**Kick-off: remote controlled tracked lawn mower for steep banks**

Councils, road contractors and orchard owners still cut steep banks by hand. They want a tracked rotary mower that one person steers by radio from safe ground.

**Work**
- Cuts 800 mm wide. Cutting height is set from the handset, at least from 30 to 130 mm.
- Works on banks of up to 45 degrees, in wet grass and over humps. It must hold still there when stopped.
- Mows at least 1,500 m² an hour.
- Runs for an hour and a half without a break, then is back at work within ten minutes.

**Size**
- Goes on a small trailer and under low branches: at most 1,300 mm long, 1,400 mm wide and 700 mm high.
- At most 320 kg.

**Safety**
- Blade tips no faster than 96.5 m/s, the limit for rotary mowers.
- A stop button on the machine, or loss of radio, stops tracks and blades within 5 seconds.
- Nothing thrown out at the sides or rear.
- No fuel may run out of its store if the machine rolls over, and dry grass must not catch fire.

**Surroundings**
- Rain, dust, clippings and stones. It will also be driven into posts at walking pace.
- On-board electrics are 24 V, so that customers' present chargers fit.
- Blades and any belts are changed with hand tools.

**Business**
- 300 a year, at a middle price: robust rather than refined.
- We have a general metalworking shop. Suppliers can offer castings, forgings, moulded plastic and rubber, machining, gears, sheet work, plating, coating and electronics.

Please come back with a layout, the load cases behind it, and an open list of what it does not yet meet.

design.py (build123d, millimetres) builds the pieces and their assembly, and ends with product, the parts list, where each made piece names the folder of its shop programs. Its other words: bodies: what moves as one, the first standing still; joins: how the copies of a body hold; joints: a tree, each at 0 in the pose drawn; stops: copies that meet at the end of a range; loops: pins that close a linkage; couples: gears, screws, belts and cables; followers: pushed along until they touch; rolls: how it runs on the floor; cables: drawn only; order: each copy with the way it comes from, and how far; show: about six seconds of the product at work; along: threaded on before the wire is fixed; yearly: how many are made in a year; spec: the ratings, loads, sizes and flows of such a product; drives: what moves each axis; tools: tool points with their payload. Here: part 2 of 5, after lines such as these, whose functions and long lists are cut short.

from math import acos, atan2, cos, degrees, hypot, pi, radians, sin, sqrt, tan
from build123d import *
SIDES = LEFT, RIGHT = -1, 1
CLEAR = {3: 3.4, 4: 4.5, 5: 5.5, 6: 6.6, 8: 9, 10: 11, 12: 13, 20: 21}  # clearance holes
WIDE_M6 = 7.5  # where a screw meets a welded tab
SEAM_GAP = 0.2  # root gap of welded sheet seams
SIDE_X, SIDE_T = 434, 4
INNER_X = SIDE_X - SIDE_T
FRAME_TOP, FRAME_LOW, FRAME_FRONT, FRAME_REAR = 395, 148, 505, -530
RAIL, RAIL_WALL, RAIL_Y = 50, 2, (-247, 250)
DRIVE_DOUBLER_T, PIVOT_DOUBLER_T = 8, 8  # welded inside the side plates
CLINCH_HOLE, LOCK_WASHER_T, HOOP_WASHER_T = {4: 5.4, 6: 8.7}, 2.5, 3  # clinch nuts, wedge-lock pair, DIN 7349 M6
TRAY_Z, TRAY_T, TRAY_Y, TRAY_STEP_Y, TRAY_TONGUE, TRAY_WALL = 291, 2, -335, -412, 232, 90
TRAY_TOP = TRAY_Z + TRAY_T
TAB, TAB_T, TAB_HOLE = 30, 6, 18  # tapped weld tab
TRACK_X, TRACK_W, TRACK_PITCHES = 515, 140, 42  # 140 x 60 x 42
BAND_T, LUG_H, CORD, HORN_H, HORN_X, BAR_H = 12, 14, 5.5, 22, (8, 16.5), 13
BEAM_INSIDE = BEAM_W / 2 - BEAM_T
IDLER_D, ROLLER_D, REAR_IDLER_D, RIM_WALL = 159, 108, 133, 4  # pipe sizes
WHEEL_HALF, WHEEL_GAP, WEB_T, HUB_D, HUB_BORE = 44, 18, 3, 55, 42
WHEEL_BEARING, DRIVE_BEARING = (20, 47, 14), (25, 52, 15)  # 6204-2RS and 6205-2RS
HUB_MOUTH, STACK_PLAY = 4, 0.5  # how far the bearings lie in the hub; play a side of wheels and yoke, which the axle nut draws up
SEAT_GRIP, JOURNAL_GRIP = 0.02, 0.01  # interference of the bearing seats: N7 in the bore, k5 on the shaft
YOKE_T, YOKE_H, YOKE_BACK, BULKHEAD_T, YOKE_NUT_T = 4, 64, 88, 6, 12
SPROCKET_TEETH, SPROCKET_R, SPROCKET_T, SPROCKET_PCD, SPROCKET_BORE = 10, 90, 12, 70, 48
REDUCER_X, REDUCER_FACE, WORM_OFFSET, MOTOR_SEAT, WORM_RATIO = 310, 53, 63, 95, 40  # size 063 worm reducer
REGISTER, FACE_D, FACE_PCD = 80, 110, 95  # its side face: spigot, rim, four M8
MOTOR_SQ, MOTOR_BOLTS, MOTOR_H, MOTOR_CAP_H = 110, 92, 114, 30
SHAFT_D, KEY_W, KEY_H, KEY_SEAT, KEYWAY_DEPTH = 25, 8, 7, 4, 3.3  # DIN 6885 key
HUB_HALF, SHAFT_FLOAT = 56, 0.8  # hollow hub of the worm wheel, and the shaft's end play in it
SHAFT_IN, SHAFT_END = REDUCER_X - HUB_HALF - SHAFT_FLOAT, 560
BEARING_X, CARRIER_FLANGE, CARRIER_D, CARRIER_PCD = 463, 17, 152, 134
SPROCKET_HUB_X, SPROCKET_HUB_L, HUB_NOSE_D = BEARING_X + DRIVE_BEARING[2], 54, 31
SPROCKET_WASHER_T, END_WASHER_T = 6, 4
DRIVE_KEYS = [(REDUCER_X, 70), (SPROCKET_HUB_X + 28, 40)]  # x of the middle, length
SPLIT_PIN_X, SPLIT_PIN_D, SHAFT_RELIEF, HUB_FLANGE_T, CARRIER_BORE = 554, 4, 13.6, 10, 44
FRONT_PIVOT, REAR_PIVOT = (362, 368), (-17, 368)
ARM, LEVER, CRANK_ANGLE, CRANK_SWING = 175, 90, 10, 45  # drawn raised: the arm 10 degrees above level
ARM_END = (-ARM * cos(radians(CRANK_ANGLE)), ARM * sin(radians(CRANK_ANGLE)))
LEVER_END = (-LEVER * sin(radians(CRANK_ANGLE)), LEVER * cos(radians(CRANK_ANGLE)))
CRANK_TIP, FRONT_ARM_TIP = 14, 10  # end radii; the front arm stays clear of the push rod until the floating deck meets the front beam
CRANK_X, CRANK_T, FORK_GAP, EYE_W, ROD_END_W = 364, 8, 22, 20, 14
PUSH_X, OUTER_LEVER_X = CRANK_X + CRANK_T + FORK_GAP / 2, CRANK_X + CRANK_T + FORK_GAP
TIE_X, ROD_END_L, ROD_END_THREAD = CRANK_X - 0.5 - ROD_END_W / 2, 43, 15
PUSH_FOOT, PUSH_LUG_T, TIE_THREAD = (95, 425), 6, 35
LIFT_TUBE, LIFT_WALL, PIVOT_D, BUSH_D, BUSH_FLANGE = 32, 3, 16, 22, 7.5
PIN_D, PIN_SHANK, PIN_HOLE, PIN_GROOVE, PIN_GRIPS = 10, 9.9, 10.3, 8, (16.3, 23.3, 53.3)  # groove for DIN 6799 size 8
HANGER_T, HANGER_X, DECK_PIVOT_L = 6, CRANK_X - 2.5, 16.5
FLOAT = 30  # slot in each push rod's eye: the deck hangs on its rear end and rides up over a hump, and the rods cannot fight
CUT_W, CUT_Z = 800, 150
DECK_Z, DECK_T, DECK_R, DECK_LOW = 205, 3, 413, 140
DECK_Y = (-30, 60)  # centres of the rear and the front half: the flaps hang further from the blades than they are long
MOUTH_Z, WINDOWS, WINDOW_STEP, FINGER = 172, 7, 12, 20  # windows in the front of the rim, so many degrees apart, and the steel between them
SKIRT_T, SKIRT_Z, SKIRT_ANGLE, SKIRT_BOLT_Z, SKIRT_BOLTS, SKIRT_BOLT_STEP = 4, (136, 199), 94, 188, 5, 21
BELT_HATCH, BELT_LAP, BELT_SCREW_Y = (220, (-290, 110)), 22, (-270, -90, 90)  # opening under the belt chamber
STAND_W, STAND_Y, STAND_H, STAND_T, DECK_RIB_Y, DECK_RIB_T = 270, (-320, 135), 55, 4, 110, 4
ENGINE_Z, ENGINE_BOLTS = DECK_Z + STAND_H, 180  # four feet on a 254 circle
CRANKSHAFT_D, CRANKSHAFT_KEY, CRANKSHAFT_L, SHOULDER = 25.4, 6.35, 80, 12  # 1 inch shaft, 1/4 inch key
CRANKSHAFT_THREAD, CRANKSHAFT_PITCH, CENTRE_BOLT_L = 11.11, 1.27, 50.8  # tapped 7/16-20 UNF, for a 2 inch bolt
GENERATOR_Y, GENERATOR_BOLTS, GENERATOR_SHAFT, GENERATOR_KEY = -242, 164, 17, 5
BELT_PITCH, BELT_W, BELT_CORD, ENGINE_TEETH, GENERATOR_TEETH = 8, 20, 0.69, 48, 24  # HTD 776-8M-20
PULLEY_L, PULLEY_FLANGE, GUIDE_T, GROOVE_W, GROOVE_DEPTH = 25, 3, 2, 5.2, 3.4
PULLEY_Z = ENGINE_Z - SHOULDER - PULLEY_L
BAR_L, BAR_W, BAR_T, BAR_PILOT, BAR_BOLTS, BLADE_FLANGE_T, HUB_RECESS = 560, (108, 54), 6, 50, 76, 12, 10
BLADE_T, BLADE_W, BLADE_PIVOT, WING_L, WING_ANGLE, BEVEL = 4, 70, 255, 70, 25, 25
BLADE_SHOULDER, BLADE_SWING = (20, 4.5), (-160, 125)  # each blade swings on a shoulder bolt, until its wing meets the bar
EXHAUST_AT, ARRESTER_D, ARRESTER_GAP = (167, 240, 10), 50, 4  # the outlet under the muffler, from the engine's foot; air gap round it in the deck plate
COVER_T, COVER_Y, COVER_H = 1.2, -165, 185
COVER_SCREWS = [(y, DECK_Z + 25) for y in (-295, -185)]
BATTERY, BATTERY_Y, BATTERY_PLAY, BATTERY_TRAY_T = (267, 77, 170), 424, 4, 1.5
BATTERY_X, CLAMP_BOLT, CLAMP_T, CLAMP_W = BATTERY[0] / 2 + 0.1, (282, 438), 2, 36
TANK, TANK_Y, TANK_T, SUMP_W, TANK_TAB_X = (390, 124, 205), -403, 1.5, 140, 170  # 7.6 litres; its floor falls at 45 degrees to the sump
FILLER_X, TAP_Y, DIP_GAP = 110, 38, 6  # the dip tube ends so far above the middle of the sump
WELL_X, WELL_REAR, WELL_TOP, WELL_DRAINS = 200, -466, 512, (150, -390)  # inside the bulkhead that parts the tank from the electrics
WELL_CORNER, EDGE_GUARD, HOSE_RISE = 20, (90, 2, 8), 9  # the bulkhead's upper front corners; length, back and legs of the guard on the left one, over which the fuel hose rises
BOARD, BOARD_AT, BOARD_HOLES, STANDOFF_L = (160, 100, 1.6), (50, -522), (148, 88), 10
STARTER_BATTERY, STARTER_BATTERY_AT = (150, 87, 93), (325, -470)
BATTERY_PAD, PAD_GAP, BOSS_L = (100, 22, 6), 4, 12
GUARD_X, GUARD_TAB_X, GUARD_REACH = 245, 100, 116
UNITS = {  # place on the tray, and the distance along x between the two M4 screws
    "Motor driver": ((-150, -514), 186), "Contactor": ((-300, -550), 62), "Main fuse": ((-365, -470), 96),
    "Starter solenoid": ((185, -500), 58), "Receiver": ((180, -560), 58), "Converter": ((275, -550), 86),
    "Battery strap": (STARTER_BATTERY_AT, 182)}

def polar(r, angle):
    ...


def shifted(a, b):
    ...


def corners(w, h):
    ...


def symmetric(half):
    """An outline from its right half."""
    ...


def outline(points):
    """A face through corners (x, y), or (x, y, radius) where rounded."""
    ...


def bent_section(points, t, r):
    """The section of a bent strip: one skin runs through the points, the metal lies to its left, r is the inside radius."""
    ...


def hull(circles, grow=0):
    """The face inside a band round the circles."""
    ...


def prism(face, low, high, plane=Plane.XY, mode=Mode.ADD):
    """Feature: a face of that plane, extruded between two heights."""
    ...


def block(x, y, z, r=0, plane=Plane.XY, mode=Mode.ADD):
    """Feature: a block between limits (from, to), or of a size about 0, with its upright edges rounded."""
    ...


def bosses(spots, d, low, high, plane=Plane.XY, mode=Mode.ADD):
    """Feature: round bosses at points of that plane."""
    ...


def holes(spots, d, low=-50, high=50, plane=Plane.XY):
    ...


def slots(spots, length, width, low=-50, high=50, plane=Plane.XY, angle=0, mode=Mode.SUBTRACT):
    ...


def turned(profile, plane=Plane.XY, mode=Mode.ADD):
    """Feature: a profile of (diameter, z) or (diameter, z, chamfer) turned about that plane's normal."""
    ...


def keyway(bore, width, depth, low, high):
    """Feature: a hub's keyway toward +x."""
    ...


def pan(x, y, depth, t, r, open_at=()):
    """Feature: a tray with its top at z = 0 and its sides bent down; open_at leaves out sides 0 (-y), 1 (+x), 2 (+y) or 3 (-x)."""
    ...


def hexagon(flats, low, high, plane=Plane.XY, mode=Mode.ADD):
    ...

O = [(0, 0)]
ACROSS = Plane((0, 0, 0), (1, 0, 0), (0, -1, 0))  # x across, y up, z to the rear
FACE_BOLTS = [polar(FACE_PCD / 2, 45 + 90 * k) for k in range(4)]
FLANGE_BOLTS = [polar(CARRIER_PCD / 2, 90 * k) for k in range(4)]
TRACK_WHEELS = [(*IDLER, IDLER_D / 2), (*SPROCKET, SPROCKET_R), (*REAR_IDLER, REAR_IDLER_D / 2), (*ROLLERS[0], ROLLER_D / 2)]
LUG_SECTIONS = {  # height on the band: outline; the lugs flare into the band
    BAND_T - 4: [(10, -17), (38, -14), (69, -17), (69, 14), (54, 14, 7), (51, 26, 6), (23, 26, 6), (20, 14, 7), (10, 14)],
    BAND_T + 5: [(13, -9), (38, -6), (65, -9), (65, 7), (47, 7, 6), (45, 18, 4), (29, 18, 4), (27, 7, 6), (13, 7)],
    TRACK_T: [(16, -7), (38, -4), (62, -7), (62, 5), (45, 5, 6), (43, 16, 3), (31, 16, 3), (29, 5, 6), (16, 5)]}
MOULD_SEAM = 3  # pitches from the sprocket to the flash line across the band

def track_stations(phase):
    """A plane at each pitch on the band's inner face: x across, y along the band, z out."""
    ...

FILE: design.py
def make_track():
    """Rubber on steel cords, with a forged drive bar and two guide horns at each pitch."""
    band = lambda inner, outer: hull(TRACK_WHEELS, outer) - hull(TRACK_WHEELS, inner)
    with BuildPart() as lug:
        loft([Pos(0, 0, z) * outline(points) for z, points in LUG_SECTIONS.items()])
    with BuildPart() as core:
        prism(outline(symmetric([(13, 7), (6, -BAR_H)])), -HORN_X[0], HORN_X[0], Plane.YZ)
        for side in SIDES:
            prism(outline(symmetric([(14, 3), (5, -HORN_H)])), *sorted(side * x for x in HORN_X), Plane.YZ)
    with BuildPart() as track:
        prism(band(0, BAND_T - 3), -TRACK_W / 2, TRACK_W / 2, Plane.YZ)
        for side in SIDES:
            prism(band(1, BAND_T), *sorted((side * 13, side * (TRACK_W / 2 - 5))), Plane.YZ)
        prism(band(-1, 6), -HORN_X[0], HORN_X[0], Plane.YZ, Mode.SUBTRACT)
        add([p.location * core.part for p in track_stations(0)] + [p.location * lug.part for p in track_stations(0.25)]
            + [p.location * Rot(0, 0, 180) * lug.part for p in track_stations(0.75)])
        block(TRACK_W - 12, 1.2, (BAND_T - 4, BAND_T + 1.5), plane=track_stations(0)[MOULD_SEAM])
    return track.part


BEARING_OUT = WHEEL_HALF - HUB_MOUTH
BEARING_IN = BEARING_OUT - WHEEL_BEARING[2]
WHEEL_SEAT = WHEEL_BEARING[1] - SEAT_GRIP


def wheel_hub(seat):
    half = [(HUB_BORE, BEARING_IN), (seat, BEARING_IN), (seat, WHEEL_HALF, 0.5 + (WHEEL_SEAT - seat) / 2), (HUB_D, WHEEL_HALF, 0.5), (HUB_D, WHEEL_GAP), (HUB_D + 3, WHEEL_GAP)]
    with BuildPart() as hub:
        turned(half + [(p[0], -p[1], *p[2:]) for p in reversed(half)])
    return hub.part


def make_wheel_hub():
    return wheel_hub(WHEEL_SEAT)


def wheel_web(d):
    with BuildPart() as web:
        bosses(O, d - 2 * RIM_WALL - 2 * SEAM_GAP, 0, WEB_T)
        holes(O, HUB_D + 0.3)
    return web.part


def ring(bore, d, length):
    with BuildPart() as part:
        bosses(O, d, 0, length)
        holes(O, bore, 0, length)
    return part.part


def wheel_rim(d):
    return ring(d - 2 * RIM_WALL, d, WHEEL_HALF - WHEEL_GAP)


def make_idler_web():
    return wheel_web(IDLER_D)


def make_roller_web():
    return wheel_web(ROLLER_D)


def make_rear_idler_web():
    return wheel_web(REAR_IDLER_D)


def make_idler_rim():
    return wheel_rim(IDLER_D)


def make_roller_rim():
    return wheel_rim(ROLLER_D)


def make_rear_idler_rim():
    return wheel_rim(REAR_IDLER_D)


SPACER_BORE, SPACER_D, YOKE_HALF = 20.5, 27, BEAM_INSIDE - STACK_PLAY


def side_spacer(inside):
    """From a bearing's inner ring to a wall that far from the wheel's middle; its flange centres it in the hub's mouth and shields the seal."""
    length, flange = inside - STACK_PLAY - BEARING_OUT, WHEEL_BEARING[1] - 1
    with BuildPart() as part:
        turned([(SPACER_BORE, 0), (SPACER_D, 0), (SPACER_D, 1), (flange, 1, 0.5), (flange, HUB_MOUTH, 0.5), (34, HUB_MOUTH), (34, length, 0.5), (SPACER_BORE, length)])
    return part.part


def make_bearing_spacer():
    """Bears on the inner rings; its collar keeps it in the middle of the hub until the axle goes through."""
    half = [(HUB_BORE - 1, 4, 0.5), (SPACER_D, 4), (SPACER_D, BEARING_IN, 0.3), (SPACER_BORE, BEARING_IN)]
    with BuildPart() as part:
        turned(half + [(p[0], -p[1], *p[2:]) for p in reversed(half)])
    return part.part


def make_axle_spacer():
    return side_spacer(BEAM_INSIDE)


def make_idler_spacer():
    return side_spacer(YOKE_HALF - YOKE_T)


def make_tension_yoke():
    """About the idler's axle, open to the front."""
    x = YOKE_HALF
    with BuildPart() as yoke:
        prism(bent_section([(-x, 22), (-x, -YOKE_BACK), (x, -YOKE_BACK), (x, 22)], YOKE_T, YOKE_T), -YOKE_H / 2, YOKE_H / 2)
        holes(O, CLEAR[20], -x, x, Plane.YZ)
        holes(O, 14, YOKE_BACK - YOKE_T, YOKE_BACK, ACROSS)
    return yoke.part


def make_yoke_nut():
    """Welded behind the yoke, tapped M12."""
    with BuildPart() as part:
        block(40, 40, (0, YOKE_NUT_T), 4)
        holes(O, 12)
    return part.part


# ---------------------------------------------------------------- Track drive

SPROCKET_BOLTS = [polar(SPROCKET_PCD / 2, 36 + 72 * k) for k in range(5)]
SPROCKET_SEAT = TRACK_X - SPROCKET_T / 2 - SPROCKET_HUB_X


def make_sprocket():
    root, tip, step = (SPROCKET_R - BAR_H) / cos(radians(7)), SPROCKET_R + 4, 360 / SPROCKET_TEETH
    tooth = [(root, 7, 3), (tip, 8.5, 5), (tip, step - 8.5, 5), (root, step - 7, 3)]  # radius, angle, corner; the flanks lie as those of the drive bars
    window = [(47, -18, 6), (69, -21, 6), (67, 0, 40), (69, 21, 6), (47, 18, 6)]
    with BuildPart() as sprocket:
        prism(outline([(*polar(r, a + k * step), c) for k in range(SPROCKET_TEETH) for r, a, c in tooth]), 0, SPROCKET_T)
        for k in range(5):
            prism(outline([(*polar(r, a + 72 * k), c) for r, a, c in window]), 0, SPROCKET_T, mode=Mode.SUBTRACT)
        holes(O, SPROCKET_BORE + 0.3)
        holes(SPROCKET_BOLTS, CLEAR[8])
    return sprocket.part


def make_sprocket_hub():
    """Its nose bears on the inner ring of the drive bearing; the keyway opens right through it."""
    with BuildPart() as hub:
        turned([(SHAFT_D, 0, 0.5), (HUB_NOSE_D, 0), (HUB_NOSE_D, 5), (SPROCKET_BORE, 5, 1), (SPROCKET_BORE, SPROCKET_SEAT - HUB_FLANGE_T), (90, SPROCKET_SEAT - HUB_FLANGE_T, 1), (90, SPROCKET_SEAT, 1),
                (SPROCKET_BORE, SPROCKET_SEAT), (SPROCKET_BORE, SPROCKET_HUB_L, 1), (SHAFT_D, SPROCKET_HUB_L, 0.5)])
        keyway(SHAFT_D, KEY_W, KEYWAY_DEPTH, 0, SPROCKET_HUB_L)
        holes(SPROCKET_BOLTS, 8, SPROCKET_SEAT - HUB_FLANGE_T, SPROCKET_SEAT)
    return hub.part


def make_sprocket_washer():
    """Thick, as it carries the nut's pull across the hub's bore."""
    return ring(17, 38, SPROCKET_WASHER_T)


def make_end_washer():
    """Holds a keyed hub on the end of its shaft."""
    return ring(CLEAR[8], 32, END_WASHER_T)


SPROCKET_HUB_END = SPROCKET_HUB_X + SPROCKET_HUB_L
SHAFT_NECK = (SPROCKET_HUB_END - 2, SPROCKET_HUB_END + 2)  # relief of the M16 x 1.5 thread
KEY_PLANE = Plane((0, 0, 0), (0, 0, 1), (1, 0, 0))  # x along the shaft, z out through the key


TAP_DEPTH, FRONT_TAP_DEPTH, DRILL_LEAD = 20, 16, 5


def tapped_end(d, core, z=0, depth=TAP_DEPTH):
    """The profile of a blind tapped hole in the end at z."""
    floor = z + depth + DRILL_LEAD
    return [(0, floor + core / 2 / tan(radians(70))), (core, floor), (core, z + depth), (d, z + depth), (d, z)]


def make_drive_shaft():
    """z is the distance from the middle of the machine."""
    slip, seat, collar, (neck, start) = SHAFT_D - 0.02, SHAFT_D + JOURNAL_GRIP, REDUCER_X + HUB_HALF + SHAFT_FLOAT, SHAFT_NECK
    with BuildPart() as shaft:
        turned([*tapped_end(8, 6.8, SHAFT_IN), (slip, SHAFT_IN, 1), (slip, collar), (30, collar, 0.5), (30, BEARING_X, 0.5), (seat, BEARING_X), (seat, SPROCKET_HUB_X - 1), (slip, SPROCKET_HUB_X - 0.5),
                (slip, neck, 1), (SHAFT_RELIEF, neck), (SHAFT_RELIEF, start), (16, start), (16, SHAFT_END, 1.2), (0, SHAFT_END)])
        for x, length in DRIVE_KEYS:
            slots([(x, 0)], length, KEY_W, SHAFT_D / 2 - KEY_SEAT, SHAFT_D, KEY_PLANE)
        holes([(SPLIT_PIN_X, 0)], SPLIT_PIN_D, -10, 10, KEY_PLANE)
    return shaft.part


SPACER_L = SIDE_X - REDUCER_X - REDUCER_FACE


def make_drive_spacer():
    """Goes through the side plate, so that reducer and bearing carrier are lined up by turned faces and spigots alone."""
    with BuildPart() as part:
        turned([(REGISTER, 0, 0.5), (FACE_D, 0, 0.5), (FACE_D, SPACER_L, 0.5), (REGISTER, SPACER_L, 0.5)])
        holes(FACE_BOLTS, CLEAR[8], 0, SPACER_L)
    return part.part


CARRIER_SEAT = BEARING_X - SIDE_X
CIRCLIP_Z, CIRCLIP_T, CIRCLIP_GROOVE, CIRCLIP_GROOVE_W = CARRIER_SEAT + DRIVE_BEARING[2], 2, 55, 2.15  # DIN 472 52 x 2


def make_bearing_carrier():
    """z = 0 bears on the spacer, which its spigot centres, and with the rim of its flange on the side plate."""
    bore, end, spigot = DRIVE_BEARING[1] - SEAT_GRIP, CIRCLIP_Z + 7, -6
    with BuildPart() as carrier:
        turned([(CARRIER_BORE, spigot), (REGISTER - 0.05, spigot, 0.5), (REGISTER - 0.05, 0), (CARRIER_D, 0, 0.5), (CARRIER_D, CARRIER_FLANGE, 0.5), (66, CARRIER_FLANGE), (66, end, 1), (bore, end, 0.5),
                (bore, CIRCLIP_Z + CIRCLIP_GROOVE_W), (CIRCLIP_GROOVE, CIRCLIP_Z + CIRCLIP_GROOVE_W), (CIRCLIP_GROOVE, CIRCLIP_Z), (bore, CIRCLIP_Z), (bore, CARRIER_SEAT), (CARRIER_BORE, CARRIER_SEAT)])
        holes(FACE_BOLTS + FLANGE_BOLTS, CLEAR[8])
    return carrier.part


# ---------------------------------------------------------------- Deck lift

def crank(boss, bore, ends, arm_tip=CRANK_TIP):
    """Drawn in y and z about its pivot, as it stands with the deck raised; the arm's end is tapped M10."""
    with BuildPart() as plate:
        for end in ends:
            prism(hull([(0, 0, boss), (*end, arm_tip if end == ARM_END else CRANK_TIP)]), -CRANK_T / 2, CRANK_T / 2)
        holes(O, bore)
        for end in ends:
            holes([end], 10 if end == ARM_END else PIN_HOLE)
    return plate.part


def make_front_crank():
    return crank(26, LIFT_TUBE + 0.3, [ARM_END, LEVER_END], FRONT_ARM_TIP)


def make_rear_crank():
    return crank(22, BUSH_D, [ARM_END, LEVER_END])


def make_outer_lever():
    return crank(22, BUSH_D, [LEVER_END])


def make_lift_tube():
    return ring(LIFT_TUBE - 2 * LIFT_WALL, LIFT_TUBE, 2 * OUTER_LEVER_X)


def make_pivot_bush():
    with BuildPart() as bush:
        turned([(PIVOT_D, -CRANK_T, 0.3), (BUSH_D + 0.04, -CRANK_T, 0.5), (BUSH_D + 0.04, 0), (30, 0), (30, BUSH_FLANGE, 0.3), (PIVOT_D, BUSH_FLANGE, 0.3)])
    return bush.part


JOURNAL = PIVOT_D - 0.08


def make_front_pivot():
    """z = 0 is screwed to the side plate's doubler; the cross shaft floats 1 mm each way."""
    end = INNER_X - PIVOT_DOUBLER_T - OUTER_LEVER_X
    collar = end - CRANK_T - BUSH_FLANGE - 1
    with BuildPart() as pin:
        turned([*tapped_end(10, 8.5, 0, FRONT_TAP_DEPTH), (30, 0, 0.5), (30, collar, 0.5), (JOURNAL, collar), (JOURNAL, end, 1), (0, end)])
    return pin.part


def make_rear_pivot():
    """Goes through the rail; z = 0 is screwed to the inside of the side plate."""
    head = INNER_X - CRANK_X + 0.5
    with BuildPart() as pin:
        turned([*tapped_end(10, 8.5), (JOURNAL, 0, 0.5), (JOURNAL, head), (26, head), (26, head + 5, 0.5), (0, head + 5)])
    return pin.part


def make_deck_pivot():
    """Screwed to a crank's arm at z = 0; it runs in the bush of the deck's hanger."""
    with BuildPart() as sleeve:
        turned([(10.2, 0), (JOURNAL, 0, 0.3), (JOURNAL, DECK_PIVOT_L, 0.3), (10.2, DECK_PIVOT_L)])
    return sleeve.part


CLIP_T, CLIP_GROOVE_W = 1, 1.1


def link_pin(grip):
    """Headed pin with a groove for an E-clip."""
    groove = -grip - CLIP_GROOVE_W
    with BuildPart() as pin:
        turned([(0, groove - 2.5), (PIN_SHANK, groove - 2.5, 0.7), (PIN_SHANK, groove), (PIN_GROOVE, groove), (PIN_GROOVE, -grip), (PIN_SHANK, -grip), (PIN_SHANK, 0), (16, 0), (16, 3, 0.5), (0, 3)])
    return pin.part


def make_short_pin():
    return link_pin(PIN_GRIPS[0])


def make_medium_pin():
    return link_pin(PIN_GRIPS[1])


def make_long_pin():
    return link_pin(PIN_GRIPS[2])


PIVOT_SPAN = FRONT_PIVOT[0] - REAR_PIVOT[0]
TIE_ROD_L = PIVOT_SPAN - 2 * (ROD_END_L - ROD_END_THREAD)


def make_tie_rod():
    """M10 at both ends."""
    with BuildPart() as rod:
        turned([(0, 0), (10, 0, 1), (10, TIE_ROD_L, 1), (0, TIE_ROD_L)])
    return rod.part


def make_push_rod_lug():
    with BuildPart() as lug:
        prism(outline(symmetric([(30, FRAME_TOP - PUSH_FOOT[1]), (12, -16, 6), (12, 12, 11)])), -PUSH_LUG_T / 2, PUSH_LUG_T / 2)
        holes(O, PIN_HOLE)
    return lug.part


# ---------------------------------------------------------------- Deck and cutter

ENGINE_FEET = corners(ENGINE_BOLTS, ENGINE_BOLTS)
GENERATOR_FEET = [(side * GENERATOR_BOLTS / 2, GENERATOR_Y) for side in SIDES]
SKIRT_ANGLES = [(k - (SKIRT_BOLTS - 1) / 2) * SKIRT_BOLT_STEP for k in range(SKIRT_BOLTS)]
SKIRT_SPAN, SKIRT_R = (-SKIRT_ANGLE / 2, SKIRT_ANGLE / 2), DECK_R - DECK_T - SKIRT_T
WINDOW_ANGLES, SLIT_ANGLES = ([(k - (count - 1) / 2) * WINDOW_STEP for k in range(count)] for count in (WINDOWS, WINDOWS - 1))
WINDOW_HALF, DECK_STRAIGHT = (WINDOW_STEP - degrees(FINGER / DECK_R)) / 2, DECK_Y[1] - DECK_Y[0]
BELT_SCREWS = [(side * (BELT_HATCH[0] + BELT_LAP) / 2, y) for side in SIDES for y in BELT_SCREW_Y]
STRIP_T, STRIP_Z = 2, (SKIRT_BOLT_Z - 10, SKIRT_BOLT_Z + 10)


def radial(angle, r=0, z=0):
    """The upright plane that faces out from the cutter axis at that angle from +x."""
    return Plane((*polar(r, angle), z), (*polar(1, angle + 90), 0), (*polar(1, angle), 0))


def rolled(r, t, z, angles, mode=Mode.ADD):
    """Feature: a rolled strip of inside radius r, between two heights and two angles."""
    section = Plane.XZ * outline([(r, z[0]), (r + t, z[0]), (r + t, z[1]), (r, z[1])])
    revolve(Rot(0, 0, angles[0]) * section, Axis.Z, angles[1] - angles[0], mode=mode)


def make_deck_plate():
    """Belt, pulleys and engine bolts are reached from below, through its opening; the exhaust leaves through the round hole."""
    with BuildPart() as plate:
        prism(hull([(0, y, DECK_R) for y in DECK_Y]), 0, DECK_T)
        block(*BELT_HATCH, (0, DECK_T), 10, mode=Mode.SUBTRACT)
        holes(BELT_SCREWS, CLINCH_HOLE[6])
        holes([EXHAUST_AT[:2]], ARRESTER_D + 2 * ARRESTER_GAP)
    return plate.part


def make_belt_cover():
    width, (rear, front) = BELT_HATCH
    with BuildPart() as cover:
        block(width + 2 * BELT_LAP, (rear - 10, front + 10), (0, DECK_T), 8)
        holes(O, 50)
        holes(BELT_SCREWS, CLEAR[6])
    return cover.part


def make_deck_rim():
    """About the centre of its front half. It reaches below the blades all round but for the windows that let the grass in; their fingers back the skirt."""
    centres = [(0, -DECK_STRAIGHT, DECK_R), (0, 0, DECK_R)]
    with BuildPart() as rim:
        prism(hull(centres) - hull(centres, -DECK_T), DECK_LOW, DECK_Z - DECK_T)
        block((0, DECK_R), (-DECK_STRAIGHT / 2 - SEAM_GAP, -DECK_STRAIGHT / 2 + SEAM_GAP), (DECK_LOW, DECK_Z), mode=Mode.SUBTRACT)
        for angle in WINDOW_ANGLES:
            rolled(DECK_R - 10, 20, (DECK_LOW - 1, MOUTH_Z), (90 + angle - WINDOW_HALF, 90 + angle + WINDOW_HALF), Mode.SUBTRACT)
        for angle in SKIRT_ANGLES:
            holes([(0, SKIRT_BOLT_Z)], CLEAR[6], -10, 10, radial(90 + angle, DECK_R))
    return rim.part


def make_skirt():
    """Hangs inside the rim, slit behind its fingers: grass folds the flaps in, and stones press them shut."""
    with BuildPart() as skirt:
        rolled(SKIRT_R, SKIRT_T, SKIRT_Z, SKIRT_SPAN)
        for angle in SKIRT_ANGLES:
            holes([(0, SKIRT_BOLT_Z)], CLEAR[6], -10, 10, radial(angle, SKIRT_R))
        for angle in SLIT_ANGLES:
            block(SKIRT_T, (0, MOUTH_Z), 20, 0, radial(angle, SKIRT_R), Mode.SUBTRACT)
    return skirt.part


def make_skirt_strip():
    with BuildPart() as strip:
        rolled(SKIRT_R - STRIP_T, STRIP_T, STRIP_Z, SKIRT_SPAN)
        for angle in SKIRT_ANGLES:
            holes([(0, SKIRT_BOLT_Z)], CLEAR[6], -10, 10, radial(angle, SKIRT_R))
    return strip.part


def make_engine_stand():
    """The belt chamber; z = 0 carries engine and generator."""
    with BuildPart() as stand:
        pan((-STAND_W / 2, STAND_W / 2), STAND_Y, STAND_H, STAND_T, STAND_T, open_at=[0])
        holes(O, 110)
        holes(ENGINE_FEET, CLEAR[10])
        holes([(0, GENERATOR_Y)], 84)
        slots(GENERATOR_FEET, CLEAR[10] + 10, CLEAR[10], angle=90)  # the belt is tensioned along these
        holes([(y, z - ENGINE_Z) for y, z in COVER_SCREWS], 4, -STAND_W, STAND_W, Plane.YZ)
    return stand.part


def make_deck_rib():
    length = HANGER_X - HANGER_T - STAND_W / 2
    with BuildPart() as plate:
        prism(outline([(0, 0), (length, 0), (length, 38), (0, 45)]), -DECK_RIB_T / 2, DECK_RIB_T / 2)
    return plate.part


HANGER_EARS = [(way * PIVOT_SPAN / 2, FRONT_PIVOT[1] + ARM_END[1] - DECK_Z) for way in SIDES]


def make_deck_hanger():
    ear, top = HANGER_EARS[1]
    with BuildPart() as hanger:
        prism(outline(symmetric([(ear - 18, 0), (ear + 25, top + 21, 19), (ear - 16, top + 21, 20), (ear - 85, 42, 25)])), -HANGER_T / 2, HANGER_T / 2)
        holes(HANGER_EARS, BUSH_D)
    return hanger.part


def make_generator_cover():
    """Its back closes the end of the stand; its sides end below their screws."""
    half, rear, depth = STAND_W / 2 + COVER_T, STAND_Y[0] - 2 * COVER_T, COVER_H + STAND_H - 4
    with BuildPart() as cover:
        pan((-half, half), (rear, COVER_Y), depth, COVER_T, 1.5, open_at=[2])
        for side in SIDES:
            block((side * (STAND_W / 2 - 1), side * (half + 1)), (rear, COVER_Y), (-depth, 13 - depth), mode=Mode.SUBTRACT)
        slots([(sum((rear, COVER_Y)) / 2, -30 - 14 * k) for k in range(10)], 100, 6, -STAND_W, STAND_W, Plane.YZ)
        holes([(y, z - ENGINE_Z - COVER_H) for y, z in COVER_SCREWS], CLEAR[4], -STAND_W, STAND_W, Plane.YZ)
    return cover.part


def half_key(key):
    """How deep the keyway for a square key is in the hub."""
    return key / 2 + 0.2


def pulley_radius(teeth):
    return teeth * BELT_PITCH / (2 * pi) - BELT_CORD


def pulley(teeth, bore, key):
    """HTD 8M, with a flange below the belt."""
    r = pulley_radius(teeth)
    with BuildPart() as wheel:
        turned([(bore, 0, 0.5), (2 * r + 10, 0, 0.5), (2 * r + 10, PULLEY_FLANGE), (2 * r, PULLEY_FLANGE), (2 * r, PULLEY_L), (bore, PULLEY_L, 0.5)])
        with BuildSketch(Plane.XY.offset(PULLEY_FLANGE)):
            with PolarLocations(r - GROOVE_DEPTH + 6, teeth):
                SlotOverall(12, GROOVE_W)
        extrude(amount=PULLEY_L, mode=Mode.SUBTRACT)
        keyway(bore, key, half_key(key), 0, PULLEY_L)
    return wheel.part


def make_engine_pulley():
    return pulley(ENGINE_TEETH, CRANKSHAFT_D, CRANKSHAFT_KEY)


def make_generator_pulley():
    return pulley(GENERATOR_TEETH, GENERATOR_SHAFT, GENERATOR_KEY)


def make_belt_guide():
    """The upper flange of the generator's pulley, clamped between it and the shaft's shoulder."""
    return ring(GENERATOR_SHAFT + 0.3, 70, GUIDE_T)


BAR_Z = CUT_Z + BLADE_SHOULDER[1]
BLADE_HUB_L = PULLEY_Z - BAR_Z - BAR_T
BAR_HOLES = [polar(BAR_BOLTS / 2, 45 + 90 * k) for k in range(4)]
RECESS_Z = 1 - BAR_T + HUB_RECESS


def make_blade_hub():
    """z = 0 bears on the blade bar; the centre bolt lies in its recess."""
    with BuildPart() as hub:
        turned([(CRANKSHAFT_D, RECESS_Z), (38, RECESS_Z), (38, 1 - BAR_T), (BAR_PILOT, 1 - BAR_T, 0.5), (BAR_PILOT, 0), (100, 0, 0.5), (100, BLADE_FLANGE_T, 1),
                (45, BLADE_FLANGE_T), (45, BLADE_HUB_L, 1), (CRANKSHAFT_D, BLADE_HUB_L, 0.5)])
        keyway(CRANKSHAFT_D, CRANKSHAFT_KEY, half_key(CRANKSHAFT_KEY), -BAR_T, BLADE_HUB_L)
        holes(BAR_HOLES, 10)
    return hub.part


def make_blade_bar():
    middle, end = (width / 2 for width in BAR_W)
    with BuildPart() as bar:
        prism(outline(symmetric([(50, -middle, 100), (BAR_L / 2, -end, 20), (BAR_L / 2, end, 20), (50, middle, 100)])), 0, BAR_T)
        holes(O, BAR_PILOT + 0.3)
        holes(BAR_HOLES, 10.5)
        holes([(side * BLADE_PIVOT, 0) for side in SIDES], 12.3)
    return bar.part


def make_blade_washer():
    """Bridges only the bore of the hub."""
    return ring(11.5, 37, BAR_T)


BLADE_ROOT, BLADE_TIP, EDGE_LAND = BLADE_PIVOT - 30, round(sqrt((CUT_W / 2) ** 2 - (BLADE_W / 2) ** 2)), 0.4


def make_blade():
    """About the cutter axis; the edge leads on -y, and the wing behind it, which a round relief parts from the root, lifts the grass."""
    half, wing, bend, inside, relief = BLADE_W / 2, BLADE_TIP - WING_L, 14, 10, 8
    flat = bend - (inside + BLADE_T) * tan(radians(WING_ANGLE / 2))
    with BuildPart() as blade:
        prism(bent_section([(-half, 0), (bend, 0), shifted((bend, 0), polar(26, WING_ANGLE))], BLADE_T, inside), wing, BLADE_TIP, Plane.YZ)
        prism(outline([(BLADE_ROOT, -half, 10), (wing, -half), (wing, flat), (wing, flat - relief, relief), (wing - 20, flat - relief, 15), (wing - 44, half, 20), (BLADE_ROOT, half, 25)]), 0, BLADE_T)
        prism(outline([(-half, EDGE_LAND), shifted((-half, EDGE_LAND), polar(10, BEVEL)), (-half, 2 * BLADE_T)]), BLADE_ROOT, BLADE_TIP, Plane.YZ, Mode.SUBTRACT)
        holes([(BLADE_PIVOT, 0)], BLADE_SHOULDER[0] + 0.3)
    return blade.part


def make_blade_bolt():
    """Its shoulder is drawn up against the bar at z = 0, so the blade stays free."""
    d, high = BLADE_SHOULDER
    with BuildPart() as bolt:
        turned([(0, 0), (d, 0), (d, high), (32, high), (32, high + 5, 1.5), (0, high + 5)])
        hexagon(8, high, high + 5, mode=Mode.SUBTRACT)
        shank(12, 25)
    return bolt.part

# ---------------------------------------------------------------- Tank, battery clamps and board

def make_tank_shell():
    """Front and top, about the middle of the sump."""
    x, y, z = TANK[0] / 2, TANK[1] / 2, TANK[2]
    with BuildPart() as shell:
        prism(bent_section([(y, 0), (y, z), (-y, z)], TANK_T, TANK_T), -x, x, Plane.YZ)
        holes([(FILLER_X, 0)], 42.3, z - TANK_T, z)
        holes([(0, TAP_Y), (0, 0)], 14.3, z - TANK_T, z)
    return shell.part


def make_tank_back():
    with BuildPart() as back:
        block(TANK[0], (0, TANK[2] - TANK_T), (TANK[1] / 2 - TANK_T, TANK[1] / 2), plane=ACROSS)
    return back.part


def make_tank_floor():
    """Both ends and the floor between them, welded in all round; on a 45 degree side slope it still gathers four fifths of the fuel at the dip tube."""
    x, y, z, sump = TANK[0] / 2, TANK[1] / 2 - TANK_T, TANK[2] - TANK_T, SUMP_W / 2
    with BuildPart() as floor:
        prism(bent_section(symmetric([(-x, z), (-x, x - sump), (-sump, 0)]), TANK_T, TANK_T), -y, y, ACROSS)
        prism(outline([(-y, 0), (y, 0), (y, z, 1.8), (-y, z)]), -x, x, Plane.YZ, Mode.INTERSECT)
    return floor.part


def make_fuel_bulkhead():
    """Welded tight to the tray, so that spilt fuel leaves by the drains inside it."""
    front, back = TRAY_Y - TRAY_T, WELL_X + COVER_T
    with BuildPart() as wall:
        prism(bent_section([(WELL_X, front), (WELL_X, WELL_REAR), (-WELL_X, WELL_REAR), (-WELL_X, front)], COVER_T, 1.5), TRAY_TOP, WELL_TOP)
        prism(outline([(WELL_REAR - 5, TRAY_TOP), (front, TRAY_TOP, TRAY_T + 0.3), (front, WELL_TOP, WELL_CORNER), (WELL_REAR - 5, WELL_TOP)]), -back, back, Plane.YZ, Mode.INTERSECT)
    return wall.part


NECK_D, NECK_THREAD, NECK_RELIEF = 45, (14, 26), 42.6  # M45 x 1.5


def make_filler_neck():
    with BuildPart() as neck:
        turned([(38, -3), (42, -3), (42, 0), (48, 0), (48, NECK_THREAD[0] - 4), (NECK_RELIEF, NECK_THREAD[0] - 4), (NECK_RELIEF, NECK_THREAD[0]), (NECK_D, NECK_THREAD[0]), (NECK_D, NECK_THREAD[1], 1.2), (38, NECK_THREAD[1])])
    return neck.part


def make_fuel_boss():
    """Tapped M10 x 1.25 for the fuel tap or the vent valve."""
    with BuildPart() as boss:
        turned([(10, -3), (14, -3), (14, 0), (20, 0), (20, BOSS_L, 0.5), (10, BOSS_L)])
    return boss.part


def make_splash_guard():
    """A roof over driver, board and receiver; about the bulkhead's upper rear edge."""
    with BuildPart() as guard:
        prism(bent_section([(-GUARD_REACH, -14), (-36, 0), (8, 0)], COVER_T, 1.5), -GUARD_X, GUARD_X, Plane.YZ)
        holes([(side * GUARD_TAB_X, -TAB_HOLE) for side in SIDES], WIDE_M6)
    return guard.part


BATTERY_WELL = [2 * (half + BATTERY_PLAY) for half in (BATTERY_X + BATTERY[0] / 2, BATTERY[1] / 2)]


def make_battery_tray():
    """Drawn floor upward."""
    x, y = (size / 2 + BATTERY_TRAY_T for size in BATTERY_WELL)
    with BuildPart() as tray:
        pan((-x, x), (-y, y), 25, BATTERY_TRAY_T, BATTERY_TRAY_T)
    return tray.part


def make_battery_liner():
    """Foam strip round the inside of the tray; it takes up the scatter of the batteries' cases."""
    _, high, t = BATTERY_PAD
    with BuildPart() as liner:
        block(*BATTERY_WELL, (0, high))
        block(*(size - 2 * t for size in BATTERY_WELL), (0, high), mode=Mode.SUBTRACT)
    return liner.part


def make_battery_clamp():
    """An angle over the batteries' front edge, away from their posts; its leg keeps it from sliding toward them."""
    (x, y), front = CLAMP_BOLT, BATTERY[1] / 2 + 1.5
    with BuildPart() as clamp:
        prism(bent_section([(front + CLAMP_T - CLAMP_W, 0), (front, 0), (front, -23)], CLAMP_T, CLAMP_T), -x - 12, x + 12, Plane.YZ)
        holes([(side * x, y - BATTERY_Y) for side in SIDES], CLEAR[6])
    return clamp.part


def make_battery_strap():
    x, top, screw = STARTER_BATTERY[0] / 2 + 0.6, STARTER_BATTERY[2] + PAD_GAP, UNITS["Battery strap"][1] / 2
    y = STARTER_BATTERY[1] / 2 + 0.6
    with BuildPart() as strap:
        prism(bent_section([(-screw - 9, 0), (-x, 0), (-x, top), (x, top), (x, 0), (screw + 9, 0)], CLAMP_T, CLAMP_T), -12, 12, ACROSS)
        prism(bent_section([(-y, top - 25), (-y, top), (y, top), (y, top - 25)], CLAMP_T, CLAMP_T), -12, 12, Plane.YZ)
        holes([(side * screw, 0) for side in SIDES], CLEAR[4], 0, 2)
    return strap.part


def make_control_board():
    with BuildPart() as board:
        block(BOARD[0], BOARD[1], (0, BOARD[2]))
        holes(corners(*BOARD_HOLES), 3.2)
    return board.part


# ---------------------------------------------------------------- Standard parts

FLATS = {3: 5.5, 4: 7, 5: 8, 6: 10, 8: 13, 10: 16, CRANKSHAFT_THREAD: 15.9, 12: 18, 16: 24, 20: 30, 22: 26}
NUT_H = {4: 3.2, 5: 4.7, 6: 5.2, 8: 6.8, 10: 8.4, 12: 10.8, 20: 18}
THIN_NUT_H = {10: 5, 12: 6, 22: 4}
WASHER = {6: (6.4, 12, 1.6), 8: (8.4, 16, 1.6), 10: (10.5, 20, 2)}


def hex_body(d, height):
    """Feature: a chamfered hexagon on z = 0."""
    flats = FLATS[d]
    hexagon(flats, 0, height)
    turned([(0, 0), (flats, 0), (flats * 1.17, flats * 0.067), (flats * 1.17, height - flats * 0.067), (flats, height), (0, height)], mode=Mode.INTERSECT)


def shank(d, length):
    turned([(0, -length), (d, -length, min(0.6, 0.12 * d)), (d, 0), (0, 0)])


def hex_bolt(d, length):
    with BuildPart() as bolt:
        hex_body(d, {6: 4, 8: 5.3, 10: 6.4, CRANKSHAFT_THREAD: 7.1, 12: 7.5, 20: 12.5}[d])
        shank(d, length)
    return bolt.part


def cap_screw(d, length):
    with BuildPart() as screw:
        turned([(0, 0), ({6: 10, 8: 13}[d], 0), ({6: 10, 8: 13}[d], d, 0.08 * d), (0, d)])
        hexagon({6: 5, 8: 6}[d], 0.45 * d, d, mode=Mode.SUBTRACT)
        shank(d, length)
    return screw.part


def button_screw(d, length):
    head, high, key = {3: (5.7, 1.65, 2), 4: (7.6, 2.2, 2.5), 5: (9.5, 2.75, 3), 10: (17.5, 5.5, 6)}[d]
    with BuildPart() as screw:
        turned([(0, 0), (head, 0), (head, 0.15 * high), (0.9 * head, 0.42 * high), (0.68 * head, 0.76 * high), (0.42 * head, high), (0, high)])
        hexagon(key, 0.35 * high, high, mode=Mode.SUBTRACT)
        shank(d, length)
    return screw.part


def nut(d, height=None, insert=0):
    height = height or NUT_H[d]
    with BuildPart() as part:
        hex_body(d, height)
        if insert:
            turned([(0, height), (0.94 * FLATS[d], height), (0.8 * FLATS[d], height + insert), (0, height + insert)])
        holes(O, d)
    return part.part


def lock_nut(d):
    return nut(d, insert={4: 1.8, 5: 1.5, 6: 1.8, 8: 2.4, 12: 3.6}[d])


CASTLE_H = 19


def make_castle_nut():
    with BuildPart() as part:
        hex_body(16, 13)
        bosses(O, 22, 13, CASTLE_H)
        for angle in (30, 90, 150):
            block(4.5, 30, (13, CASTLE_H), 0, Plane.XY.rotated((0, 0, angle)), Mode.SUBTRACT)
        holes(O, 16)
    return part.part


def make_split_pin():
    """As opened: along z, the eye on top."""
    with BuildPart() as pin:
        bosses(O, 3.7, -12.5, 13)
        block(2.6, 14, (-13.5, -11.7))
        with Locations(Pos(0, 0, 16) * Rot(90, 0, 0)):
            Torus(3, 1.4)
    return pin.part


def bearing_rings(bore, outside, width):
    split = bore + 8.6
    return ring(bore, split, width), ring(split + 0.1, outside, width)


def make_e_clip():
    with BuildPart() as clip:
        bosses(O, 16, 0, CLIP_T)
        holes(O, PIN_GROOVE)
        block((0, 10), 6.6, 4, mode=Mode.SUBTRACT)
    return clip.part


def make_circlip():
    with BuildPart() as clip:
        bosses(O, CIRCLIP_GROOVE, 0, CIRCLIP_T)
        holes(O, 46)
        block((0, 30), 12, 6, mode=Mode.SUBTRACT)
    return clip.part


def key(width, height, length):
    """Along z, from x = 0 outward."""
    with BuildPart() as part:
        slots(O, length, width, 0, height, KEY_PLANE, mode=Mode.ADD)
    return part.part


def make_buffer():
    with BuildPart() as buffer:
        turned([(0, -5), (16.8, -5), (20, 0), (0, 0)])
    return buffer.part


def clinch_nut(d):
    body, high = {4: (7.9, 2), 6: (11, 4)}[d]
    with BuildPart() as part:
        turned([(d, -0.9), (CLINCH_HOLE[d], -0.9), (CLINCH_HOLE[d], 0), (body, 0), (body, high), (d, high)])
    return part.part


def pad(size):
    with BuildPart() as foam:
        block(size[0], size[1], (0, size[2]))
    return foam.part


def grommet(hole, t, bore=0):
    """Snaps into sheet that lies between z = -t and 0."""
    with BuildPart() as part:
        turned([(bore, -t - 2.5), (hole - 1, -t - 2.5), (hole + 1.5, -t), (hole, -t), (hole, 0), (hole + 5, 0), (hole + 5, 1.5), (bore, 1.5)])
    return part.part


def make_rail_bush():
    """Guards the cables at a rail's end, which is at z = 0."""
    inside = RAIL - 2 * RAIL_WALL
    with BuildPart() as bush:
        block(RAIL, RAIL, (0, 2), 2 * RAIL_WALL)
        block(inside + 0.4, inside + 0.4, (-12, 0), RAIL_WALL + 0.2)
        block(inside - 3, inside - 3, 30, 2, mode=Mode.SUBTRACT)
    return bush.part


def make_edge_guard():
    """Grips the fuel bulkhead's left wall where the fuel and vent hoses cross its edge; about the wall's upper front corner."""
    length, back, leg = EDGE_GUARD
    band = lambda out: outline([(-length, out), (out, out, WELL_CORNER + out), (out, -WELL_CORNER), (-leg, -WELL_CORNER), (-leg, -leg, WELL_CORNER - leg), (-length, -leg)])
    with BuildPart() as guard:
        prism(band(back), -2, 2)
        prism(band(0), -0.5, 0.5, mode=Mode.SUBTRACT)
    return guard.part


def make_clamp_rod():
    with BuildPart() as rod:
        shank(6, 200)
    return rod.part


def make_rod_end():
    """About its ball, the shank along z."""
    with BuildPart() as eye:
        bosses(O, 28, -5.25, 5.25, Plane.YZ)
        bosses(O, 15, -ROD_END_W / 2, ROD_END_W / 2, Plane.YZ)
        turned([(0, 10), (10, 10), (14, 20), (14, ROD_END_L), (0, ROD_END_L)])
        holes(O, PIN_D, plane=Plane.YZ)
        holes(O, 10, ROD_END_L - 20, ROD_END_L)
    return eye.part


# ---------------------------------------------------------------- Bought units: drives

WORM_AXIS = Plane((-WORM_OFFSET, 0, 0), (1, 0, 0), (0, 1, 0))
MOTOR_FEET = corners(MOTOR_BOLTS, MOTOR_BOLTS)


def make_reducer_case():
    """Finned worm gearbox: z is the output axis, y is up, the worm stands at -x."""
    with BuildPart() as case:
        block((-95, 64), 128, 100, 14)
        for z in range(-33, 34, 11):
            block((-102, 71), 142, (z - 1.5, z + 1.5), 16)
        for side in SIDES:
            block((-102, 72), 144, (side * 43, side * 51.5), 4)
            bosses(O, FACE_D, *sorted((0, side * REDUCER_FACE)))
            bosses(O, REGISTER - 0.05, *sorted((0, side * (REDUCER_FACE + 3))))
        bosses(O, 76, 60, MOTOR_SEAT - 12, WORM_AXIS)
        block(MOTOR_SQ, MOTOR_SQ, (MOTOR_SEAT - 12, MOTOR_SEAT), 8, WORM_AXIS)
        hexagon(16, 60, 76, Plane((0, -30, 0), (0, 1, 0), (1, 0, 0)))  # oil plug
        holes(O, 112, -20, 20)
        holes(O, 68, -44, 44)
        holes(O, 52, -52, 52)
        holes(O, 41, -60, 60)
        holes(O, 42, -56, MOTOR_SEAT, WORM_AXIS)
        holes(O, 70, MOTOR_SEAT - 4, MOTOR_SEAT, WORM_AXIS)
        holes(MOTOR_FEET, 8, MOTOR_SEAT - 12, MOTOR_SEAT, WORM_AXIS)
        for side in SIDES:
            holes(FACE_BOLTS, 8, *sorted((side * (REDUCER_FACE - 16), side * REDUCER_FACE)))
    return case.part


def make_worm_wheel():
    """Bronze wheel on a keyed hollow hub; the teeth are drawn short of mesh."""
    with BuildPart() as wheel:
        turned([(SHAFT_D, -HUB_HALF, 0.5), (40, -HUB_HALF), (40, -28), (50, -28), (50, -14), (89, -14), (89, 14), (50, 14), (50, 28), (40, 28), (40, HUB_HALF), (SHAFT_D, HUB_HALF, 0.5)])
        holes([polar(44.5, 360 * (k + 0.5) / WORM_RATIO) for k in range(WORM_RATIO)], 4, -14, 14)
        keyway(SHAFT_D, KEY_W, KEYWAY_DEPTH, -HUB_HALF, HUB_HALF)
    return wheel.part


def make_worm():
    """z = 0 at the output axis; its hollow end takes the motor's keyed shaft."""
    ribs = [p for z in range(-24, 25, 8) for p in ((22, z - 3), (36, z - 1), (36, z + 1), (22, z + 3))]
    with BuildPart() as worm:
        turned([(0, -55), (20, -55), (20, -38), (22, -38), *ribs, (22, 40), (34, 40), (34, 44), (30, 44), (30, MOTOR_SEAT - 6), (19, MOTOR_SEAT - 6), (19, MOTOR_SEAT - 42), (0, MOTOR_SEAT - 42)])
        keyway(19, 6, 2.8, MOTOR_SEAT - 42, MOTOR_SEAT)
    return worm.part


def make_motor_housing():
    """110 mm frame on z = 0, hollow for its wound stator."""
    with BuildPart() as motor:
        block(MOTOR_SQ - 10, MOTOR_SQ - 10, (10, MOTOR_H - 8), 6)
        for k in range(-3, 4):
            block((9 * k - 1.5, 9 * k + 1.5), MOTOR_SQ, (10, MOTOR_H - 8))
            block(MOTOR_SQ, (9 * k - 1.5, 9 * k + 1.5), (10, MOTOR_H - 8))
        block(MOTOR_SQ, MOTOR_SQ, (MOTOR_H - 8, MOTOR_H), 8)
        holes(corners(MOTOR_BOLTS + 6, MOTOR_BOLTS + 6), 28, 10, MOTOR_H)
        block(MOTOR_SQ, MOTOR_SQ, (0, 10), 8)
        bosses(O, 69.95, -3, 0)
        holes(O, 88, 14, MOTOR_H - 10)
        holes(O, 20.1, -3, MOTOR_H)
        holes(MOTOR_FEET, CLEAR[8], 0, 10)
    return motor.part


def make_motor_stator():
    with BuildPart() as stator:
        turned([(62, 15), (82, 15, 3), (82, 25), (88, 25), (88, 93), (82, 93), (82, 103, 3), (62, 103), (62, 93), (57, 93), (57, 25), (62, 25)])
    return stator.part


def make_motor_rotor():
    with BuildPart() as rotor:
        turned([(0, -40), (18.98, -40, 1), (18.98, -4), (20, -4), (20, 25), (56, 25), (56, 93), (20, 93), (20, MOTOR_H), (12, MOTOR_H), (12, MOTOR_H + 26), (0, MOTOR_H + 26)])
        block((8, 12), 6, (-38, -8))
    return rotor.part


GLANDS = [(side * 14, MOTOR_H + 15) for side in SIDES]


def make_motor_cap():
    """End cover over brake and encoder, with two glands to the rear."""
    octagon = lambda half: outline(symmetric([(half - 14, -half), (half, 14 - half), (half, half - 14), (half - 14, half)]))
    with BuildPart() as cap:
        prism(octagon(42), MOTOR_H, MOTOR_H + MOTOR_CAP_H)
        prism(octagon(40), MOTOR_H, MOTOR_H + MOTOR_CAP_H - 2, mode=Mode.SUBTRACT)
        for x, z in GLANDS:
            hexagon(19, 42, 56, Plane((x, 0, z), (1, 0, 0), (0, -1, 0)))
    return cap.part


def push_length(swing=0):
    """From pin to pin of a push rod, with the cranks swung down by that angle."""
    y, z = shifted(FRONT_PIVOT, polar(LEVER, 90 + CRANK_ANGLE + swing))
    return hypot(y - PUSH_FOOT[0], z - PUSH_FOOT[1])


STROKE = push_length() - push_length(CRANK_SWING)


def make_push_rod_case():
    """About its rear pin, along z; the motor lies on top."""
    with BuildPart() as case:
        bosses(O, 22, -11.25, 11.25, Plane.YZ)
        block(22.5, 22, (0, 18))
        block(6.4, 30, (-12, 17), mode=Mode.SUBTRACT)
        block(40, (-19, 58), (18, 48), 14)
        block(32, 36, (48, 172), 10)
        turned([(0, 48), (38, 48), (38, 135, 2), (0, 135)], Plane((0, 38.5, 0)))
        holes(O, EYE_W + 0.2, 50, 172)
        holes(O, PIN_D + 0.2, plane=Plane.YZ)
    return case.part


def make_push_rod():
    """About the pin, at the rear end of its slotted eye."""
    with BuildPart() as rod:
        turned([(0, -138), (EYE_W, -138), (EYE_W, FLOAT + 11, 2), (0, FLOAT + 11)])
        slots([(0, FLOAT / 2)], FLOAT + PIN_D + 0.2, PIN_D + 0.2, plane=Plane.YZ, angle=90)
    return rod.part


STRUT_EYE = 10.5


def strut_eye(way):
    bosses(O, 18, -STRUT_EYE / 2, STRUT_EYE / 2, Plane.YZ)
    block(STRUT_EYE, 12, (0, way * 30))
    holes(O, PIN_D + 0.2, plane=Plane.YZ)


def make_strut_cylinder():
    with BuildPart() as cylinder:
        strut_eye(-1)
        turned([(0, -30), (18, -30, 2), (18, -170, 1), (8.1, -170), (8.1, -36), (0, -36)])
    return cylinder.part


def make_strut_rod():
    with BuildPart() as rod:
        strut_eye(1)
        bosses(O, 8, 30, 165)
    return rod.part


# ---------------------------------------------------------------- Bought units: engine and generator

SHROUD_Z, FAN_D = (165, 268), 190
STARTER_AT, CARBURETTOR, PUMP_AT = (143, -40), (-108, 232), (-129, 0, 105)


def make_engine_block():
    """452 cc vertical-shaft engine on z = 0, its cylinder forward."""
    with BuildPart() as engine:
        prism(hull([(0, 0, 108), (0, 70, 85)]), 0, 70)
        turned([(0, 70), (224, 70), (224, 76), (210, 76), (200, SHROUD_Z[0]), (0, SHROUD_Z[0])])
        for x, y in ENGINE_FEET:
            prism(hull([(x, y, 16), (0.6 * x, 0.6 * y, 24)]), 0, 26)
        block(96, (80, 250), (62, 158))
        for y in range(122, 246, 12):
            block(140, (48, SHROUD_Z[0]), (-y - 3, -y), 12, ACROSS)
        block(104, (58, 156), (-272, -250), 12, ACROSS)
        block(88, (68, 146), (-294, -272), 18, ACROSS)  # valve cover
        bosses([(232, 105)], 34, -150, 122, Plane.YZ)  # inlet and exhaust ports
        bosses([CARBURETTOR], 42, 62, 105)  # carburettor bowl
        bosses([CARBURETTOR], 20, 34, 62)  # its cut-off solenoid
        bosses([PUMP_AT[1:]], 30, PUMP_AT[0] + 13, -90, Plane.YZ)  # pulse port
        bosses(O, 60, -3, 0)
        holes(O, 170, 14, 150)
        holes(O, 35.1, -3, SHROUD_Z[0])
        holes(ENGINE_FEET, 10, 0, 26)
    return engine.part


def make_engine_shroud():
    plan = lambda inset: hull([(0, 0, 148 - inset), (62, 228, 40 - inset), (-62, 228, 40 - inset)])
    low, top = SHROUD_Z
    with BuildPart() as shroud:
        prism(plan(0), low, top)
        prism(outline([(90, top + 1), (280, top - 42), (280, top + 1)]), -160, 160, Plane.YZ, Mode.SUBTRACT)
        prism(plan(3), low + 3, top - 46, mode=Mode.SUBTRACT)
        holes(O, 230, low + 3, top - 8)
        holes(O, FAN_D, low, top)
    return shroud.part


def make_fan_ring():
    with BuildPart() as part:
        turned([(FAN_D, 0), (FAN_D + 26, 0), (FAN_D + 18, 8), (FAN_D, 8)])
    return part.part


def make_crankshaft():
    """With its web, flywheel and the intake screen that turns on it."""
    top = SHROUD_Z[1]
    with BuildPart() as shaft:
        turned([(0, -CRANKSHAFT_L + 36), (CRANKSHAFT_THREAD, -CRANKSHAFT_L + 36), (CRANKSHAFT_THREAD, -CRANKSHAFT_L), (CRANKSHAFT_D - 0.02, -CRANKSHAFT_L, 1), (CRANKSHAFT_D - 0.02, -SHOULDER), (35, -SHOULDER), (35, 50), (120, 50), (120, 110), (35, 110),
                (35, 175), (210, 175), (210, 215), (50, 215), (50, top + 2), (FAN_D - 4, top + 2), (FAN_D - 4, top + 5), (0, top + 12)])
        for k in range(18):
            prism(outline([polar(r, 20 * k + a) for r, a in ((34, -6), (86, -8), (86, 8), (34, 6))]), top, top + 14, mode=Mode.SUBTRACT)
        slots([(-CRANKSHAFT_L / 2 - 4, 0)], 58, CRANKSHAFT_KEY, (CRANKSHAFT_D - CRANKSHAFT_KEY) / 2, 20, KEY_PLANE)
    return shaft.part


def make_air_cleaner():
    with BuildPart() as box:
        block((-232, -150), (70, 262), (84, 205), 22)
        fillet(box.edges().group_by(Axis.Z)[-1], 10)
        bosses([(-191, 115), (-191, 215)], 30, 205, 214)
    return box.part


def make_muffler():
    """In its guard."""
    with BuildPart() as muffler:
        block((122, 212), (20, 140), (-280, -125), 30, ACROSS)
        for y in range(130, 280, 24):
            block((122, 220), (12, 148), (-y - 3, -y), 30, ACROSS)
        bosses([EXHAUST_AT[:2]], 25.4, EXHAUST_AT[2] - 12, 32)
        holes([EXHAUST_AT[:2]], 23, EXHAUST_AT[2] - 12, 27)
    return muffler.part


def make_spark_arrester():
    """On the muffler's stub, along z. It ends flush with the deck plate's underside: the gas leaves the hood, and the blades' wind cools it.
    Its screen is left off."""
    end, bore = STAND_H + EXHAUST_AT[2] + DECK_T, ARRESTER_D - 3
    with BuildPart() as arrester:
        turned([(25.4, 0), (31, 0), (31, 14), (ARRESTER_D, 20), (ARRESTER_D, end, 0.5), (bore, end), (bore, 21), (25.4, 15)])
    return arrester.part


PUMP_IN, PUMP_OUT = -96, 42


def make_fuel_pump():
    """Worked by the crankcase's pulses; the filter sits on its inlet."""
    with BuildPart() as pump:
        bosses(O, 56, -13, 13, Plane.YZ)
        bosses(O, 7, -PUMP_OUT, -PUMP_IN, ACROSS)
        turned([(0, 38), (26, 38, 3), (26, 82, 3), (0, 82)], ACROSS)
    return pump.part
